Hello,

We build storage servers and need a host bus adapter: a plug-in PCIe card that links the server to its SAS, SATA and NVMe drives. We expect to take 100,000 a year.

It must serve 16 drive lanes at up to 12 Gb/s through our existing SFF-8643 cables, four lanes each. The host side is PCIe 3.1 x8. Our slots are full height and 20.32 mm apart, but the same board must later go into half-height servers. So please keep to the PCIe low-profile, half-length outline, not counting the bracket: 68.9 mm high, at most 167.65 mm long, nothing over 14.47 mm in front of the board or 2.67 mm behind it. There is no room for cables above the card's top edge.

The server's fans give 1 m/s of air at up to 55 °C. It runs along the card and leaves through the rear wall at the slot, though in some chassis it arrives at an angle. The card should run round the clock for five years without service. It gets power only from the slot, and our budget is 15 W.

Technicians plug the cables in with the card fitted. That usually takes about 40 N, but a stiff plug can take 150 N. Leave space for a line of caution text where they will see it. Servers ship with cards installed, so keep the card under 150 g.

We are aiming at a factory cost below 130 US dollars. Most of that will go on electronics, so the mechanical side has to be cheap and quick to put together.

Your maker would be an ordinary electronics firm with its own assembly lines. It can call on moulders, die casters, machine shops, press shops, extruders, platers, spring makers, tape and foam converters, board houses and the usual component distributors.

Regards,
Server hardware purchasing

# The design

**Sixteen lanes on a low board**

The slot standard fixes much of this card: the finger tab, the 1.57 mm board thickness, the bracket's outline and the heights on both faces. What I can choose is where the ports go, how the heat leaves, and how the cable push reaches the chassis.

Four cables of four lanes make sixteen. Ports along the top edge would be easy to reach, but their cables would rise where the brief has no room. Ports facing straight off the board fail on height: an SFF-8643 nose is 10.8 mm long, which leaves under 4 mm of the 14.47 mm for the plug and its bend. So the ports lie flat at the end away from the bracket. Above the finger edge the board has 68.9 − 12.75 = 56.15 mm of height, and a bought four-port receptacle, 52.4 mm wide over its screw bosses, fits there. The board is 155.65 mm long and runs 8 mm past the port mouths.

One controller that speaks all three protocols takes 9.5 W, and the whole card 11.95 W: about 6 W from the slot's 3.3 V and the rest from its 12 V. A SAS controller with a separate PCIe switch of similar power would come to about 21 W, over the 15 W budget. The single chip is 27 mm square. I put it at x = 86.1 mm from the bracket end, above the finger tab and close to the receptacle, to keep the fast lanes short.

**Ten watts in slow, warm air**

A fan would have to share 11 mm of height with its heat sink, and it is a wearing part that I can't promise for five years (43,800 hours) at 55 °C. The card therefore relies on the server's air and needs a large surface.

The sink is 101 x 51 x 10 mm, with its underside 3.5 mm above the board. Its top is at 13.5 mm. It starts as an extrusion with 16 fins and is cross-cut into 26 rows. Some pins go to make room for the clips, and about 380 remain. Each has 7.9 mm of perimeter and 7.3 mm of height; with the base that makes about 27,000 mm². The receptacle stands upstream and is nearly as tall, so I assume only 10 W/m²K. The rise is 9.5 / (10 × 0.027) = 35 K. With 2 K for the thermal pad and some 8 K for spreading and the package, the chip reaches about 100 °C. I take 110 °C as its limit. A sink of half this length would rise 70 K and fail.

Plain fins would save the cross-cuts. But air that arrives at an angle, or has to come round the receptacle, needs a way in from the side, and the slots give it one. Copper would spread heat better, but the sink holds about 22 cm³: 60 g in aluminium, nearly 200 g in copper. That alone breaks the mass limit. Extruded 6063 also suits the cost aim.

The air leaves through 189 vents in the bracket, about 390 mm² in all.

**Keeping a long sink level**

The sink can't be centred on the chip, because it would run into the receptacle, whose rear is at x = 123.2 mm. It reaches 35 mm from the chip's centre on that side and 66 mm on the other.

Screws with a backplate would hold it, but they add parts and driving time. I use bought push pins with coil springs, which snap into 3.2 mm holes. Each spring has 0.5 mm stainless wire, a 4.7 mm mean diameter and four active coils, so its rate is 70,000 × 0.5⁴ / (8 × 4.7³ × 4) = 1.3 N/mm. Squeezed from 10.5 to 5.8 mm, it gives 6.2 N. Four pins round the chip press it with about 25 N.

Four aren't enough. A push on the far end would tip the sink about the thermal pad's edge at 25 × 12 / 54 = 5.6 N, a light knock. A fifth pin therefore holds the overhang, between two firm silicone pads. Its spring squeezes them from 3.6 to 3.5 mm, the height at which the sink rests on the chip. The thermal pad closes from 0.5 to 0.4 mm over the 3.1 mm chip.

**Where the plug's push goes**

A 150 N push towards the bracket acts 6.3 mm above the board and tries to tip the receptacle about its rear edge. The hold-down screws are 15.8 mm from that edge, so they carry 150 × 6.3 / 15.8 = 60 N together. An outer port puts about 45 N on one screw. Three 2 x 8 mm thread-forming screws, driven from behind, each have 6.4 mm in the frame, 4.8 mm of it at full diameter. The plastic there sees a shear of 45 / (π × 2 × 4.8) = 1.5 MPa, which is low. The push along the board is shared by 144 press-fit tails, about 1 N each.

From the board it passes through two M3 screws into the bracket's ears. With the top port plugged, the upper screw takes about 137 N. Tightened to 0.54 N m, it clamps with roughly 900 N, so friction holds about 135 N. If it slips, the shank bears on the hole after about 0.1 mm. The bracket's plate lies against the chassis wall, which takes the push directly.

The board also bends, with 150 × 7.1 = 1,065 N mm. Across the two push-pin holes nearest the receptacle, 49.8 mm of laminate remains, and the stress is 6 × 1,065 / (49.8 × 1.57²) = 52 MPa. The laminate stands that, but solder joints dislike strain, so this needs a test.

Screws rather than rivets hold the bracket, so a half-height one can go on the same holes.

**Making and building it**

The board is a ten-layer laminate, etched, plated, routed and bevelled. Routing asks for rounded inside corners. The bracket comes from a progressive die in 0.86 mm steel and is nickel plated, which suits 100,000 a year. Its tapped collars save two loose nuts. The springs are coiled from wire, and the pads and label are die-cut. Receptacle, controller, pins and screws are bought.

The small parts and the controller are reflowed first. The receptacle is then pressed in: its posts are 3 mm long and its tails 1.5 mm, so the posts find their holes first. At nominal thickness the tails stay inside the board, and the anvil beneath needs only two holes for the posts. Its screws follow, and the card is programmed. Separately, the sprung pins snap into the sink, where their 3.9 mm barbs keep them captive, and the pads are stuck under it. The cooler is then set on the board and its five pins are pressed home. Bracket, two screws and label finish the card.

**Against the brief**

- Outline: met. The board is 155.65 x 68.9 mm (167.65 x 68.9 allowed), its height routed with no plus tolerance, and the highest parts stand 13.5 mm in front (14.47 allowed). The sink's pins can lean by their 0.2 mm of play in its 2 mm base, which across the 3.5 mm gap lets it rise by up to 0.2 + 3.5 × 0.2 / 2 = 0.55 mm. I allow another 0.6 mm for extruding, drilling and routing. Flush with the board's top edge, the sink could stand 1.15 mm over, so it sits 1.2 mm under. The bracket screws' tips are 2.43 mm behind. The longest standard screw (4.24 mm) in the thinnest board (1.44 mm) would reach 2.8 mm, so I order the screws at 4.0 mm at most, which reaches 2.56 mm (2.67 allowed).
- Full-height x8 slots: met. Tab and 120.02 mm bracket follow the standard, and 2.43 + 1.57 + 13.5 = 17.5 mm of depth fits the 20.32 mm pitch.
- Half-height servers: met by the board, missed by the bracket. A shorter one has to be worked out, with the standard's half-height outline, ears for the same two holes and enough vents in the smaller plate. The model doesn't have it.
- Cables below the top edge: met. The receptacle ends 2.1 mm under it.
- Sixteen lanes: met in number, speed to be tested. The press-fit holes aren't back-drilled, which saves cost but leaves stubs; I estimate dips to 84–92 ohm.
- Power: 11.95 W by budget against 15 W, to be measured.
- Cooling, including angled air: to be tested. If a 20 x 100 mm stream at 1 m/s all leaves through the vents, it speeds up to about 5 m/s there, and that resistance may slow it.
- Five years: to be tested. I expect about 90 °C on the board under the sink, so parts there must be rated for 105 °C. The nylon barbs will creep somewhat, so their grip under 6.2 N has to be shown after hot ageing, or the pins become metal.
- 150 N plug: screws and tails hold by calculation; board bow and strain near the chip are to be tested.
- Caution text: a 25.4 x 5.2 mm label on the receptacle gives the space, but a long card in the next slot would hide it. The buyer must say if that slot stays free; otherwise the label must face up.
- Mass: to be weighed. Sink 60, laminate 27, receptacle 18, bracket 15, controller 7 and the rest 4 make about 131 g. Copper and small parts aren't in the model and must fit in the 19 g left. Shipping shock is to be tested.
- Cost: not costed; parts and assembly have to be priced against the 130 US dollars. The extruded sink, push pins, stamped bracket and undrilled stubs serve it.

One more weak spot: the support pads must match the height of chip and thermal pad within about 0.1 × 55.4 / 12 = 0.46 mm, or part of the thermal pad unloads. The tolerances of all three have to be added up before release. The ports have no surge protection. That stays open: the buyer must confirm that technicians wear an earthed wrist strap when they open the case to plug cables in, or the ports need protection diodes.

design.py (build123d, millimetres) builds the pieces and their assembly, and ends with product, the parts list, where each made piece names the folder of its shop programs. Its other words: bodies: what moves as one, the first standing still; joins: how the copies of a body hold; flexible: thin and springy; springs: their two ends; order: each copy with the way it comes from, and how far; show: about six seconds of the product at work; stands: false if it is held, hung or bolted down; mounted: what a wall, door or bench holds; part_of: the larger machine; yearly: how many are made in a year; spec: the ratings, loads, sizes and flows of such a product; tools: tool points with their payload.

FILE: design.py
"""Tri-mode host bus adapter: a low-profile PCIe x8 card with four SFF-8643 ports, on a full-height bracket."""
from math import copysign, radians, tan

from build123d import *


# Board, to PCIe CEM (low profile, x8). Places on the card count from the bracket end and from the finger edge.
BOARD_L, BOARD_H, BOARD_T = 155.65, 68.9, 1.57
FOOT_W, FOOT_Y, EDGE_Y = 15, 4.5, 12.75
KEY_X, KEY_W, KEY_DEPTH = 57.15, 1.9, 8.4
TAB_X0, TAB_X1, TAB_CHAMFER = KEY_X - 12.15, KEY_X + 39.15, 0.5
GUARD_W, GUARD_GAP = 8, 3.65
BEVEL, BEVEL_DEPTH = 20, 1.2
BOARD_R, HOLE_D = 0.8, 3.2
SCREW_X, SCREW_YS = 7.25, (9.35, 63.25)
TOOLING_HOLES = [(17, 60, 2.6), (4, 15, 2), *[(x, 15, 1.8) for x in (28.5, 58.5, 99, 119.3)]]
HEADER_PITCH, HEADER_HOLE = 2.54, 1
HEADERS = {  # first pin, pins, direction of the row
    "mode": ((18.2, 55.3), 2, -90), "serial": ((123.2, 15.2), 4, 0), "management": ((124.6, 66.3), 4, 0),
    "activity": ((4.3, 56.3), 2, 0), "fault": ((4.3, 52.3), 2, 0), "debug": ((4.7, 30.3), 4, -90), "program": ((8.5, 30.3), 4, -90)}
SPARE_HOLES = [(11.7, 57), (11.7, 52), (8.4, 19.8), (5.8, 17.4), (11, 17.4), (11.3, 45.3), (13.2, 45.3)]

# Bracket, to PCIe CEM (full height). x runs across it toward the back of the card, y up from its tip, z inward.
SHEET, BEND_R, CORNER_R, RELIEF = 0.86, 0.5, 0.45, 1
BRACKET_W, BRACKET_H, BRACKET_GAP, BRACKET_DROP = 18.42, 120.02, 1.9, 15.16
TONGUE_W, TONGUE_L, TONGUE_KINK = 10.2, 7.27, 5
TOP_L, TOP_NEAR, TOP_FAR, SHOULDER_Y = 11.43, -6.67, 12.38, 114
SLOT_W, SLOT_OUT = 4.42, 5.08
NOTCH_X, NOTCH_W, NOTCH_DEPTH = 3.5, 3.05, 4.3
RIB_YS, RIB_H, LIP_YS, LIP_H = (28.5, 95), 3.4, (39.5, 75), 5.7
EAR_W, EAR_END, THREAD, COLLAR_H = 6.5, 3.6, 3, 0.7  # the ears' ends, and roll-tapped collars that give three turns of thread
VENT, VENT_PITCH, VENT_ROW = 1.5, 3.3, 1.7
VENT_FIELDS = [(12.5, 42), (95.8, 12)]  # lowest row, rows

# Heat sink: 16 extruded fins, cross-cut into 26 pins each.
SINK_X, SINK_L, SINK_W, SINK_H, SINK_BASE = 70.6, 101, 51, 10, 2.2
SINK_DROP = 1.2  # play, lean and tolerances can't lift the sink over the board's top edge
SINK_Y = BOARD_H - SINK_DROP - SINK_W / 2
FINS, FIN, FIN_PITCH, FIN_R = 16, 1.5, 3.35, 0.4
CUTS, CUT_W, CUT_FLOOR = 25, 1.5, 2.7
CUT_PITCH = (SINK_L + CUT_W) / (CUTS + 1)
CLEARING_W, CLEARING_L, SEAT = 9.2, 12.4, 2
SINK_GAP = 3.5  # room for the parts under the sink

# Controller and pads
CHIP_X, CHIP_Y, CHIP, CHIP_H, LID, LID_H, BALL_H = 86.1, 41.2, 27, 3.1, 25, 1.4, 0.5
PAD, PAD_T, PAD_R = 24, 0.5, 1
SUPPORT, SUPPORT_T, SUPPORT_DY = 6, 3.6, 14  # firm, 31 N/mm each: the fifth spring squeezes the pair to SINK_GAP, so the sink lies level

# Push pins and their springs: four round the chip, and a fifth between the support pads
PIN_DX, PIN_DY, FIFTH_X = 16.4, 16.6, 30.7
PINS = [(CHIP_X + i * PIN_DX, CHIP_Y + j * PIN_DY) for j in (1, -1) for i in (-1, 1)] + [(FIFTH_X, CHIP_Y)]
SUPPORTS = [(FIFTH_X, CHIP_Y + j * SUPPORT_DY) for j in (1, -1)]
HEAD_D, HEAD_H, HEAD_R, DIMPLE_D, DIMPLE_H, SHANK_D = 6.2, 2.2, 0.8, 2.4, 0.3, 3
BARB_D, BARB_W, BARB_L, TIP_D, SLIT_W, SLIT_L = 3.9, 1.4, 2, 2.6, 1.2, 8  # short, glass-filled legs keep the barbs out when hot
SPRING_D, WIRE, COILS, SPRING_L = 5.2, 0.5, 4, 5.8
SPRING_FREE = 10.5  # presses with 6 N
SHANK_L = BOARD_T + SINK_GAP + SEAT + SPRING_L

# Receptacle, four SFF-8643 ports. x counts from the back of its frame toward the cables.
SOCKET_X, SOCKET_Y, SOCKET_W, SOCKET_H = 136.8, 40.6, 51, 13.4
PORTS, PORT_PITCH, PORT_W, PORT_BACK = 4, 12, 9.1, 13.6
FRAME_L, ROOF_L, ROOF_T, GUIDE_W, GUIDE_H = 4.6, 12, 1.2, 1.2, 2.6
NOSE_L, NOSE_H, NOSE_Z = 10.8, 8, 6.3
CARD_W, CARD_T, CARD_PITCH, CARD_DEPTH = 7.8, 1.2, 4, 5.5
CONTACTS, CONTACT_PITCH, CONTACT_W = 9, 0.75, 0.4
LATCH_X, LATCH_L, LATCH_W = 9.6, 1.2, 4.2
RECESSES = [(2.9, 2.6, 8.7, 0.8), (8.1, 7.8, 7.4, 0.3), (7.5, 5.4, LATCH_W, 0.6)]  # middle, length, width, depth
KEEPER_L, KEEPER_T, PEG, PEG_X, PEG_PITCH = 3.5, 1.2, 1, 2, 5.1
FIXING_X, FIXING_HOLE = 2.2, 2.2  # board holes beside each port, to SFF-8643, for screws and posts in turn
HOLD_DOWN_D, HOLD_DOWN_L, PILOT_D, BOSS_D, BOSS_H = 2, 8, 1.6, 4.4, 8  # screws from the back, into the frame
POST_D, POST_L, POST_LEAD = 2, 3, 0.4  # the posts enter the board before the tails
TAIL_HOLE, TAIL_GRIP, TAIL_L, TAIL_LEAD = 0.4, 0.1, 1.5, 0.2  # press-fit tails
WAFER_X, WAFER_PITCH, TAIL_STAGGER = FIXING_X - 12.9, 3.8, 0.7  # four rows of tails at the contacts' pitch, grounds rearmost, to SFF-8643
PORT_YS = [(1.5 - k) * PORT_PITCH for k in range(PORTS)]
FIXINGS = [(FIXING_X, (k - 2) * PORT_PITCH) for k in range(PORTS + 1)]
HOLD_DOWNS, POSTS = FIXINGS[::2], FIXINGS[1::2]
TAILS = {(port, row, pin): (WAFER_X + row * WAFER_PITCH + (pin % 3 - 1) * TAIL_STAGGER, y + ((CONTACTS + 1) / 2 - pin) * CONTACT_PITCH)
         for port, y in enumerate(PORT_YS) for row in range(4) for pin in range(1, CONTACTS + 1)}
LABEL_X, LABEL_Y, LABEL_W, LABEL_L, LABEL_T, LABEL_R = 146, 28, 5.2, 25.4, 0.1, 0.6

ON_FLOOR = (Align.CENTER, Align.CENTER, Align.MIN)


def rounded(corners):
    """A face from corners (x, y, radius)."""
    with BuildSketch() as sketch:
        with BuildLine():
            FilletPolyline([c[:2] for c in corners], radius=[c[2] for c in corners], close=True)
        make_face()
    return sketch.sketch


def header_pins(name):
    first, pins, angle = HEADERS[name]
    return [Vector(first) + Vector(k * HEADER_PITCH, 0).rotate(Axis.Z, angle) for k in range(pins)]


def board_outline():
    r, c, guard = BOARD_R, TAB_CHAMFER, TAB_X0 - GUARD_GAP
    key0, key1 = KEY_X - KEY_W / 2, KEY_X + KEY_W / 2
    return rounded([
        (0, FOOT_Y, r), (FOOT_W, FOOT_Y, r), (FOOT_W, EDGE_Y, r), (guard - GUARD_W, EDGE_Y, r), (guard - GUARD_W, FOOT_Y, r), (guard, FOOT_Y, r),
        (guard, EDGE_Y, 1.8), (TAB_X0, EDGE_Y, 1.8), (TAB_X0, c, 0), (TAB_X0 + c, 0, 0), (key0 - c, 0, 0), (key0, c, 0),
        (key0, KEY_DEPTH, 0.9), (key1, KEY_DEPTH, 0.9), (key1, c, 0), (key1 + c, 0, 0), (TAB_X1 - c, 0, 0), (TAB_X1, c, 0),
        (TAB_X1, EDGE_Y, r), (BOARD_L, EDGE_Y, r), (BOARD_L, BOARD_H, r), (0, BOARD_H, r)])


def make_board():
    with BuildPart() as board:
        with BuildSketch():
            add(board_outline())
            with Locations(*PINS, *[(SCREW_X, y) for y in SCREW_YS]):
                Circle(HOLE_D / 2, mode=Mode.SUBTRACT)
            for x, y, d in TOOLING_HOLES:
                with Locations((x, y)):
                    Circle(d / 2, mode=Mode.SUBTRACT)
            with Locations(*SPARE_HOLES, *[pin for name in HEADERS for pin in header_pins(name)]):
                Circle(HEADER_HOLE / 2, mode=Mode.SUBTRACT)
            for places, d in ((FIXINGS, FIXING_HOLE), (TAILS.values(), TAIL_HOLE)):
                with Locations((SOCKET_X, SOCKET_Y)), Locations(*places):
                    Circle(d / 2, mode=Mode.SUBTRACT)
        extrude(amount=BOARD_T)
        with BuildSketch(Plane.YZ):
            for z, way in ((0, 1), (BOARD_T, -1)):
                Polygon((0, z), (BEVEL_DEPTH, z), (0, z + way * BEVEL_DEPTH * tan(radians(BEVEL))), align=None)
        extrude(amount=BOARD_L, dir=(1, 0, 0), mode=Mode.SUBTRACT)
    return board.part


# The bracket's folds. Each has a root (from, to: anticlockwise round the plate), an angle (+ is inward),
# the corners of its flange (along the root, out from the end of the bend, radius), and its tapped collars.
BEND = SHEET + BEND_R
HALF, ROOT = BRACKET_W / 2, BRACKET_W / 2 - BEND
EAR_OUT = BRACKET_GAP + SCREW_X - BEND


def tongue_fold():
    y, reach = TONGUE_L - RELIEF, TONGUE_L - RELIEF - BEND * radians(TONGUE_KINK)
    return (-TONGUE_W / 2, y), (TONGUE_W / 2, y), -TONGUE_KINK, [(0, reach, 2), (TONGUE_W, reach, 2)], []


def ear_fold(screw_y):
    y, reach = screw_y + BRACKET_DROP, EAR_OUT + EAR_END
    return (ROOT, y - EAR_W / 2), (ROOT, y + EAR_W / 2), 90, [(0, reach, 2), (EAR_W, reach, 2)], [(EAR_W / 2, EAR_OUT)]


def top_fold():
    y, width, reach, slot = BRACKET_H - BEND_R, TOP_FAR - TOP_NEAR, TOP_L - BEND, SLOT_OUT - BEND_R
    slot_end, notch, r = TOP_FAR - HALF + SLOT_W / 2, TOP_FAR - NOTCH_X, CORNER_R
    screw_slot = [(0, slot - SLOT_W / 2, r), (slot_end, slot - SLOT_W / 2, 2.2), (slot_end, slot + SLOT_W / 2, 2.2), (0, slot + SLOT_W / 2, r)]
    key_notch = [(notch - NOTCH_W / 2, reach, r), (notch - NOTCH_W / 2, reach - NOTCH_DEPTH, 1), (notch + NOTCH_W / 2, reach - NOTCH_DEPTH, 1), (notch + NOTCH_W / 2, reach, r)]
    return (TOP_FAR, y), (TOP_NEAR, y), -90, [*screw_slot, (0, reach, 1.5), *key_notch, (width, reach, r)], []


def rib_fold():
    low, high, r = RIB_H - BEND, LIP_H - BEND, CORNER_R
    end, lip0, lip1 = (RIB_YS[1] - y for y in (RIB_YS[0], LIP_YS[1], LIP_YS[0]))
    return (-ROOT, RIB_YS[1]), (-ROOT, RIB_YS[0]), 90, [(0, low, r), (lip0, low, r), (lip0, high, r), (lip1, high, r), (lip1, low, r), (end, low, r)], []


def bracket_edge():
    """The plate's whole outline, anticlockwise: corners, and folds in their places."""
    def relieved(fold):
        (x, y0), (_, y1) = fold[:2]
        edge, deep, step, r = copysign(HALF, x), x - copysign(0.6, x), copysign(RELIEF, x), CORNER_R
        return [(edge, y0 - step, r), (deep, y0 - step, r), (deep, y0, r), fold, (deep, y1, r), (deep, y1 + step, r), (edge, y1 + step, r)]

    taper = TONGUE_L + HALF - TONGUE_W / 2
    return [tongue_fold(), (TONGUE_W / 2, TONGUE_L, 1), (HALF, taper, 1), *[c for y in SCREW_YS for c in relieved(ear_fold(y))],
            (HALF, SHOULDER_Y, 1), (TOP_FAR, SHOULDER_Y + TOP_FAR - HALF, 1), top_fold(), (TOP_NEAR, SHOULDER_Y + HALF + TOP_NEAR, 1), (-HALF, SHOULDER_Y, 1),
            *relieved(rib_fold()), (-HALF, taper, 1), (-TONGUE_W / 2, TONGUE_L, 1)]


def vent_places(holes):
    """The middles of the vents in the rows of three, or in the rows of four."""
    return [((k - (holes - 1) / 2) * VENT_PITCH, y + row * VENT_ROW) for y, rows in VENT_FIELDS for row in range(4 - holes, rows, 2) for k in range(holes)]


def make_bracket():
    folds = [c for c in bracket_edge() if len(c) > 3]
    with BuildPart() as bracket:
        with BuildSketch():
            add(rounded([p for c in bracket_edge() for p in ([(*c[0], 0), (*c[1], 0)] if c in folds else [c])]))
        extrude(amount=SHEET)
        for start, end, angle, corners, collars in folds:
            along, width = (Vector(start) - Vector(end)).normalized(), (Vector(start) - Vector(end)).length
            root = Plane(start, x_dir=along)  # y points out of the plate
            axis = Axis((*start, BEND if angle > 0 else -BEND_R), along * copysign(1, angle))
            with BuildSketch(Plane(start, x_dir=-along, z_dir=root.y_dir)):
                Rectangle(width, SHEET, align=Align.MIN)
            revolve(axis=axis, revolution_arc=abs(angle))
            flange = Plane(Vertex(root.origin).rotate(axis, abs(angle)).center(), x_dir=along, z_dir=root.z_dir.rotate(Axis((0, 0, 0), along), angle))
            with BuildSketch(flange):
                add(rounded([(-u, v, r) for u, v, r in [(0, 0, 0), *corners, (width, 0, 0)]]))
            extrude(amount=SHEET, dir=flange.z_dir)
            for u, v in collars:
                with Locations(flange), Locations((-u, v, -COLLAR_H)):
                    Cylinder((THREAD + SHEET) / 2, COLLAR_H, align=ON_FLOOR)
                    Cylinder(THREAD / 2, COLLAR_H + SHEET, align=ON_FLOOR, mode=Mode.SUBTRACT)
        with BuildSketch():
            with Locations(*vent_places(3), *vent_places(4)):
                RectangleRounded(VENT, VENT, CORNER_R, rotation=45)
        extrude(amount=SHEET, mode=Mode.SUBTRACT)
    return bracket.part


def sink_section():
    """Corners (y, z, radius) of the extruded section; the two outer fins are thinner."""
    corners = [(SINK_W / 2, SINK_H, FIN_R), (SINK_W / 2, 0, FIN_R), (-SINK_W / 2, 0, FIN_R), (-SINK_W / 2, SINK_H, FIN_R)]
    for k in range(FINS - 1):
        y0 = (k - (FINS - 1) / 2) * FIN_PITCH + FIN / 2
        y1 = y0 + FIN_PITCH - FIN
        corners += [(y0, SINK_H, FIN_R), (y0, SINK_BASE, FIN_R), (y1, SINK_BASE, FIN_R), (y1, SINK_H, FIN_R)]
    return corners


SINK_HOLES = [(x - SINK_X, y - SINK_Y) for x, y in PINS]
CUT_XS = [(k - (CUTS - 1) / 2) * CUT_PITCH for k in range(CUTS)]


def clearings():
    """(x, lower end, upper end): each takes out two columns of pins, and the lower two run out at the edge."""
    return [(min(CUT_XS, key=lambda cut: abs(cut - x)), y - CLEARING_L / 2 - (CLEARING_W / 2 if y < -PIN_DY else 0), y + CLEARING_L / 2) for x, y in SINK_HOLES]


def make_heat_sink():
    with BuildPart() as sink:
        with BuildSketch(Plane.YZ):
            add(rounded(sink_section()))
        extrude(amount=SINK_L / 2, both=True)
        with BuildSketch(Plane.XY.offset(SEAT)):
            for x, y0, y1 in clearings():
                with Locations((x, (y0 + y1) / 2)):
                    SlotOverall(y1 - y0, CLEARING_W, rotation=90)
        extrude(amount=SINK_H, mode=Mode.SUBTRACT)
        with Locations(*[(x, 0, CUT_FLOOR) for x in CUT_XS]):
            Box(CUT_W, 2 * SINK_W, SINK_H, align=ON_FLOOR, mode=Mode.SUBTRACT)
        with Locations(*[(x, y, SEAT) for x, y in SINK_HOLES]):
            Hole(HOLE_D / 2)
    return sink.part


def make_sheet_piece(length, width, radius, thickness):
    with BuildPart() as piece:
        with BuildSketch():
            RectangleRounded(length, width, radius)
        extrude(amount=thickness)
    return piece.part


def make_thermal_pad():
    return make_sheet_piece(PAD, PAD, PAD_R, PAD_T)


def make_support_pad():
    return make_sheet_piece(SUPPORT, SUPPORT, PAD_R, SUPPORT_T)


def make_label():
    return make_sheet_piece(LABEL_W, LABEL_L, LABEL_R, LABEL_T)


def make_spring():
    with BuildPart() as spring:
        Cylinder(SPRING_D / 2, SPRING_L, align=ON_FLOOR)
        Cylinder(SPRING_D / 2 - WIRE, SPRING_L, align=ON_FLOOR, mode=Mode.SUBTRACT)
    return spring.part


def make_push_pin():
    """The barb's shoulder is z = 0."""
    top = SHANK_L + HEAD_H
    with BuildPart() as pin:
        with BuildSketch(Plane.XZ):
            add(rounded([(0, -BARB_L, 0), (TIP_D / 2, -BARB_L, 0), (BARB_D / 2, -0.3, 0), (BARB_D / 2, 0, 0), (SHANK_D / 2, 0, 0), (SHANK_D / 2, SHANK_L, 0),
                         (HEAD_D / 2, SHANK_L, 0), (HEAD_D / 2, top, HEAD_R), (DIMPLE_D / 2, top, 0), (DIMPLE_D / 2 - DIMPLE_H, top - DIMPLE_H, 0), (0, top - DIMPLE_H, 0)]))
        revolve(axis=Axis.Z)
        with Locations((0, 0, -BARB_L)):
            Box(SLIT_W, BARB_D, SLIT_L, align=ON_FLOOR, mode=Mode.SUBTRACT)
            with GridLocations(0, BARB_W + BARB_D, 1, 2):
                Box(BARB_D, BARB_D, BARB_L, align=ON_FLOOR, mode=Mode.SUBTRACT)
    return pin.part


def pan_screw(d, length, head_d, head_h, tip_d, tip_l):
    """A pan head screw with a cross recess."""
    with BuildPart() as screw:
        with BuildSketch(Plane.XZ):
            add(rounded([(0, -length, 0), (tip_d / 2, -length, 0), (d / 2, tip_l - length, 0), (d / 2, 0, 0), (head_d / 2, 0, 0),
                         (head_d / 2, 0.85 * head_h, 0.35 * d), (0.4 * d, head_h, 0), (0, head_h, 0)]))
        revolve(axis=Axis.Z)
        with BuildSketch(Plane.XZ, Plane.YZ):
            Polygon((-d / 6, 0.3 * head_h), (d / 6, 0.3 * head_h), (0.53 * d, head_h), (-0.53 * d, head_h), align=None)
        extrude(amount=d / 9, both=True, mode=Mode.SUBTRACT)
    return screw.part


def make_screw():
    """ISO 7045 M3 x 4."""
    return pan_screw(THREAD, 4, head_d=5.6, head_h=2.4, tip_d=2.3, tip_l=0.35)


def make_hold_down_screw():
    """Thread-forming, 2 x 8."""
    return pan_screw(HOLD_DOWN_D, HOLD_DOWN_L, head_d=3.8, head_h=1.66, tip_d=0.4, tip_l=1.6)


def make_controller():
    with BuildPart() as chip:
        Box(CHIP - 1, CHIP - 1, BALL_H, align=ON_FLOOR)
        with Locations((0, 0, BALL_H)):
            Box(CHIP, CHIP, CHIP_H - LID_H - BALL_H, align=ON_FLOOR)
        with BuildSketch(Plane.XY.offset(CHIP_H - LID_H)):
            RectangleRounded(LID, LID, PAD_R)
        extrude(amount=LID_H)
    return chip.part


def make_keeper():
    """The cap that locks a port's contact wafers in; its upper rear edge is the origin."""
    with BuildPart() as keeper:
        with BuildSketch():
            Rectangle(KEEPER_L, PORT_W, align=(Align.MIN, Align.CENTER))
            with Locations((PEG_X, 0)), GridLocations(0, PEG_PITCH, 1, 2):
                Rectangle(PEG, PEG, mode=Mode.SUBTRACT)
        extrude(amount=-KEEPER_T)
    return keeper.part

def make_receptacle():
    forward, hanging = (Align.MIN, Align.CENTER, Align.MIN), (Align.MIN, Align.CENTER, Align.MAX)
    ports = [(y, 0) for y in PORT_YS]
    with BuildPart() as socket:
        Box(FRAME_L, SOCKET_W, SOCKET_H, align=forward)
        with Locations((0, 0, SOCKET_H)):
            Box(ROOF_L, SOCKET_W, ROOF_T, align=hanging)
        chamfer(socket.edges().filter_by(Axis.Z).group_by(Axis.X)[0], 0.6)
        with Locations(*[(FRAME_L, y, SOCKET_H) for _, y in FIXINGS]):
            Box(ROOF_L - FRAME_L, GUIDE_W, GUIDE_H, align=hanging)
        with Locations(*[(-PORT_BACK, y, SOCKET_H) for y in PORT_YS]):
            Box(PORT_BACK, PORT_W, SOCKET_H, align=hanging)
            add(make_keeper(), mode=Mode.SUBTRACT)
        with BuildSketch(Plane.YZ):
            with Locations((0, NOSE_Z)), Locations(*ports):
                RectangleRounded(PORT_W, NOSE_H, 0.8)
        extrude(amount=NOSE_L)
        with BuildSketch(Plane.YZ.offset(NOSE_L)):
            with Locations((0, NOSE_Z)), Locations(*ports), GridLocations(0, CARD_PITCH, 1, 2):
                Rectangle(CARD_W, CARD_T)
        extrude(amount=-CARD_DEPTH, mode=Mode.SUBTRACT)
        chamfer([edge for face in socket.faces().filter_by(Axis.X).filter_by_position(Axis.X, NOSE_L - 0.01, NOSE_L + 0.01) for edge in face.edges() if face.inner_wires()], 0.25)
        with BuildSketch(Plane.YZ.offset(NOSE_L - 1)):
            with Locations((0, NOSE_Z)), Locations(*ports), GridLocations(CONTACT_PITCH, CARD_PITCH, CONTACTS, 2):
                Rectangle(CONTACT_W, 2 * CARD_T)
        extrude(amount=1 - CARD_DEPTH, mode=Mode.SUBTRACT)
        for x, length, width, depth in [*RECESSES, (LATCH_X, LATCH_L, LATCH_W, ROOF_T)]:
            with Locations(*[(x, y, SOCKET_H - depth) for y in PORT_YS]):
                Box(length, width, depth, align=ON_FLOOR, mode=Mode.SUBTRACT)
        with Locations(*HOLD_DOWNS):
            Cylinder(BOSS_D / 2, BOSS_H, align=ON_FLOOR)
            Cylinder(PILOT_D / 2, HOLD_DOWN_L - BOARD_T + 0.8, align=ON_FLOOR, mode=Mode.SUBTRACT)
        for places, d, length, lead in ((TAILS.values(), TAIL_HOLE + TAIL_GRIP, TAIL_L, TAIL_LEAD), (POSTS, POST_D, POST_L, POST_LEAD)):
            with BuildSketch():
                with Locations(*places):
                    Circle(d / 2)
            extrude(amount=-length)
            chamfer(socket.edges().group_by(Axis.Z)[0], lead)
    return socket.part


CARD = Location((0, 0, BRACKET_DROP), (90, 0, 0))  # the back of the board; its parts face -y

def on_card(x, y, height=0):
    return CARD * Pos(x, y, BOARD_T + height)


if __name__ == "__main__":
    screw, hold_down, pin = make_screw(), make_hold_down_screw(), make_push_pin()
    spring, keeper, support = make_spring(), make_keeper(), make_support_pad()
    assembly = Compound(children=[
        CARD * make_board(),  # Board-1
        CARD * Location((-BRACKET_GAP, -BRACKET_DROP, HALF - SHEET), (0, 90, 0)) * make_bracket(),  # Bracket-1
        *[on_card(SCREW_X, y) * screw for y in SCREW_YS],  # Screw
        on_card(CHIP_X, CHIP_Y) * make_controller(),  # Controller-1
        on_card(CHIP_X, CHIP_Y, SINK_GAP - PAD_T) * make_thermal_pad(),  # Thermal pad-1
        *[on_card(x, y, SINK_GAP - SUPPORT_T) * support for x, y in SUPPORTS],  # Support pad
        on_card(SINK_X, SINK_Y, SINK_GAP) * make_heat_sink(),  # Heat sink-1
        *[on_card(x, y, SINK_GAP + SEAT) * spring for x, y in PINS],  # Spring
        *[on_card(x, y, -BOARD_T) * pin for x, y in PINS],  # Push pin
        on_card(SOCKET_X, SOCKET_Y) * make_receptacle(),  # Receptacle-1
        *[on_card(SOCKET_X - PORT_BACK, SOCKET_Y + y, SOCKET_H) * keeper for y in PORT_YS],  # Wafer keeper
        *[on_card(SOCKET_X + x, SOCKET_Y + y, -BOARD_T) * Rot(180, 0, 0) * hold_down for x, y in HOLD_DOWNS],  # Hold-down screw
        on_card(LABEL_X, LABEL_Y, SOCKET_H) * make_label(),  # Label-1
    ])

WATTS, FRONT, BACK, RECEPTACLE = 11.95, [0, -1, 0], [0, 1, 0], "SFF-8643 receptacle, 1 x 4 ports, right angle, press-fit"
springs, pins, keepers, supports, screws, hold_downs = ([f"{name}-{k + 1}" for k in range(len(places))] for name, places in (
    ("Spring", PINS), ("Push pin", PINS), ("Wafer keeper", PORT_YS), ("Support pad", SUPPORTS), ("Screw", SCREW_YS), ("Hold-down screw", HOLD_DOWNS)))
product = {
    "name": "Tri-mode SAS, SATA and NVMe host bus adapter, 16 internal ports",
    "yearly": 100000,
    "pieces": {
        "Board": {"folder": "board", "material": "FR4", "finish": "#1f6b3a plastic"},  # low-loss laminate under solder mask
        "Bracket": {"folder": "bracket", "material": "steel DC01", "finish": "nickel"},
        "Heat sink": {"folder": "heat_sink", "material": "aluminium 6063-T6", "finish": "black anodised"},
        "Spring": {"folder": "spring", "material": "stainless steel 304", "finish": "stainless steel"},
        "Thermal pad": {"folder": "thermal_pad", "material": "silicone", "finish": "grey rubber"},  # ceramic-filled gap pad
        "Support pad": {"folder": "support_pad", "material": "silicone", "finish": "grey rubber"},  # solid, 50 Shore A
        "Label": {"folder": "label", "material": "PET", "finish": "white plastic"},
        "Screw": {"bought": "ISO7045 M3x4"},  # ordered at 4.0 mm long at most
        "Hold-down screw": {"bought": "TAPPING 2x8"},
        "Push pin": {"bought": "heat sink push pin 3 x 13, barbed", "material": "PA6-GF30", "finish": "black plastic", "grams": 0.2, "flexible": True},
        "Controller": {"bought": "tri-mode I/O controller chip, BGA-676 27 x 27, 9.5 W", "finish": "nickel", "grams": 7},
        "Receptacle": {"bought": RECEPTACLE, "finish": "#303034 plastic", "grams": 17},
        "Wafer keeper": {"bought": RECEPTACLE, "finish": "#d2bca4 plastic", "grams": 0.2},
    },
    "bodies": {"card": ["Board-1"]},
    # The label and the pads stick by their own adhesive
    "joins": [["Controller-1", "Board-1", "solder"], ["Receptacle-1", "Board-1", "press"], ["Label-1", "Receptacle-1", "glue"],
              *[[pad, "Heat sink-1", "glue"] for pad in ["Thermal pad-1", *supports]], *[[name, "Board-1", "snap"] for name in pins]],
    "springs": [{"copy": name, "from": ["card", on_card(*at, SINK_GAP + SEAT).position], "to": ["card", on_card(*at, SINK_GAP + SEAT + SPRING_L).position]}
                for name, at in zip(springs, PINS)],
    "order": [
        {"put": ["Board-1"]},
        {"put": ["Controller-1"], "from": FRONT, "travel": 10},  # reflowed in one pass with the small parts
        {"put": ["Receptacle-1", *keepers], "from": FRONT, "travel": 10},
        {"put": hold_downs, "from": BACK, "travel": 15},  # then the flash and the microcontroller are programmed
        *[{"group": f"sprung {pin}", "steps": [{"put": [pin]}, {"put": [spring], "from": BACK, "travel": 20}]} for pin, spring in zip(pins, springs)],
        {"group": "cooler", "steps": [{"put": ["Heat sink-1"]}, *[{"put": [f"@sprung {pin}"], "from": FRONT, "travel": 25} for pin in pins],
                                      {"put": ["Thermal pad-1", *supports], "from": BACK, "travel": 10}]},
        {"put": ["@cooler"], "from": FRONT, "travel": 20},  # the pins are captive in the sink; two, held pressed, pilot it onto the board
        {"put": ["Bracket-1"], "from": [-1, 0, 0], "travel": 20},
        {"put": screws, "from": FRONT, "travel": 25},
        {"put": ["Label-1"], "from": FRONT, "travel": 10},
    ],
    "show": [{"light": True, "seconds": 2}, {"light": False, "seconds": 1}, {"light": True, "seconds": 3}],
    "stands": False,
    "mounted": ["Bracket-1"],  # the host's slot carries the finger tab too
    "part_of": "server",
    "spec": {
        "mates": [["Board-1", "PCIe card"], ["Bracket-1", "PCIe bracket"]],
        "swap": {"pull": [0, 0, 1], "grip": "Bracket-1", "tools": True},  # power off, cables and the host's screw out first
        "air": {"in": [1, 0, 0], "watts": WATTS, "rise": 15, "m_s": 1.0, "inlet": 55},
        "loads": [{"on": "Receptacle-1", "newtons": 150, "way": [-1, 0, 0]}],  # the stiffest cable plug is pushed home
        "volts": 12, "watts": WATTS,
        "grams": 130, "size": [168.1, 21.6, 120.9],
    },
}
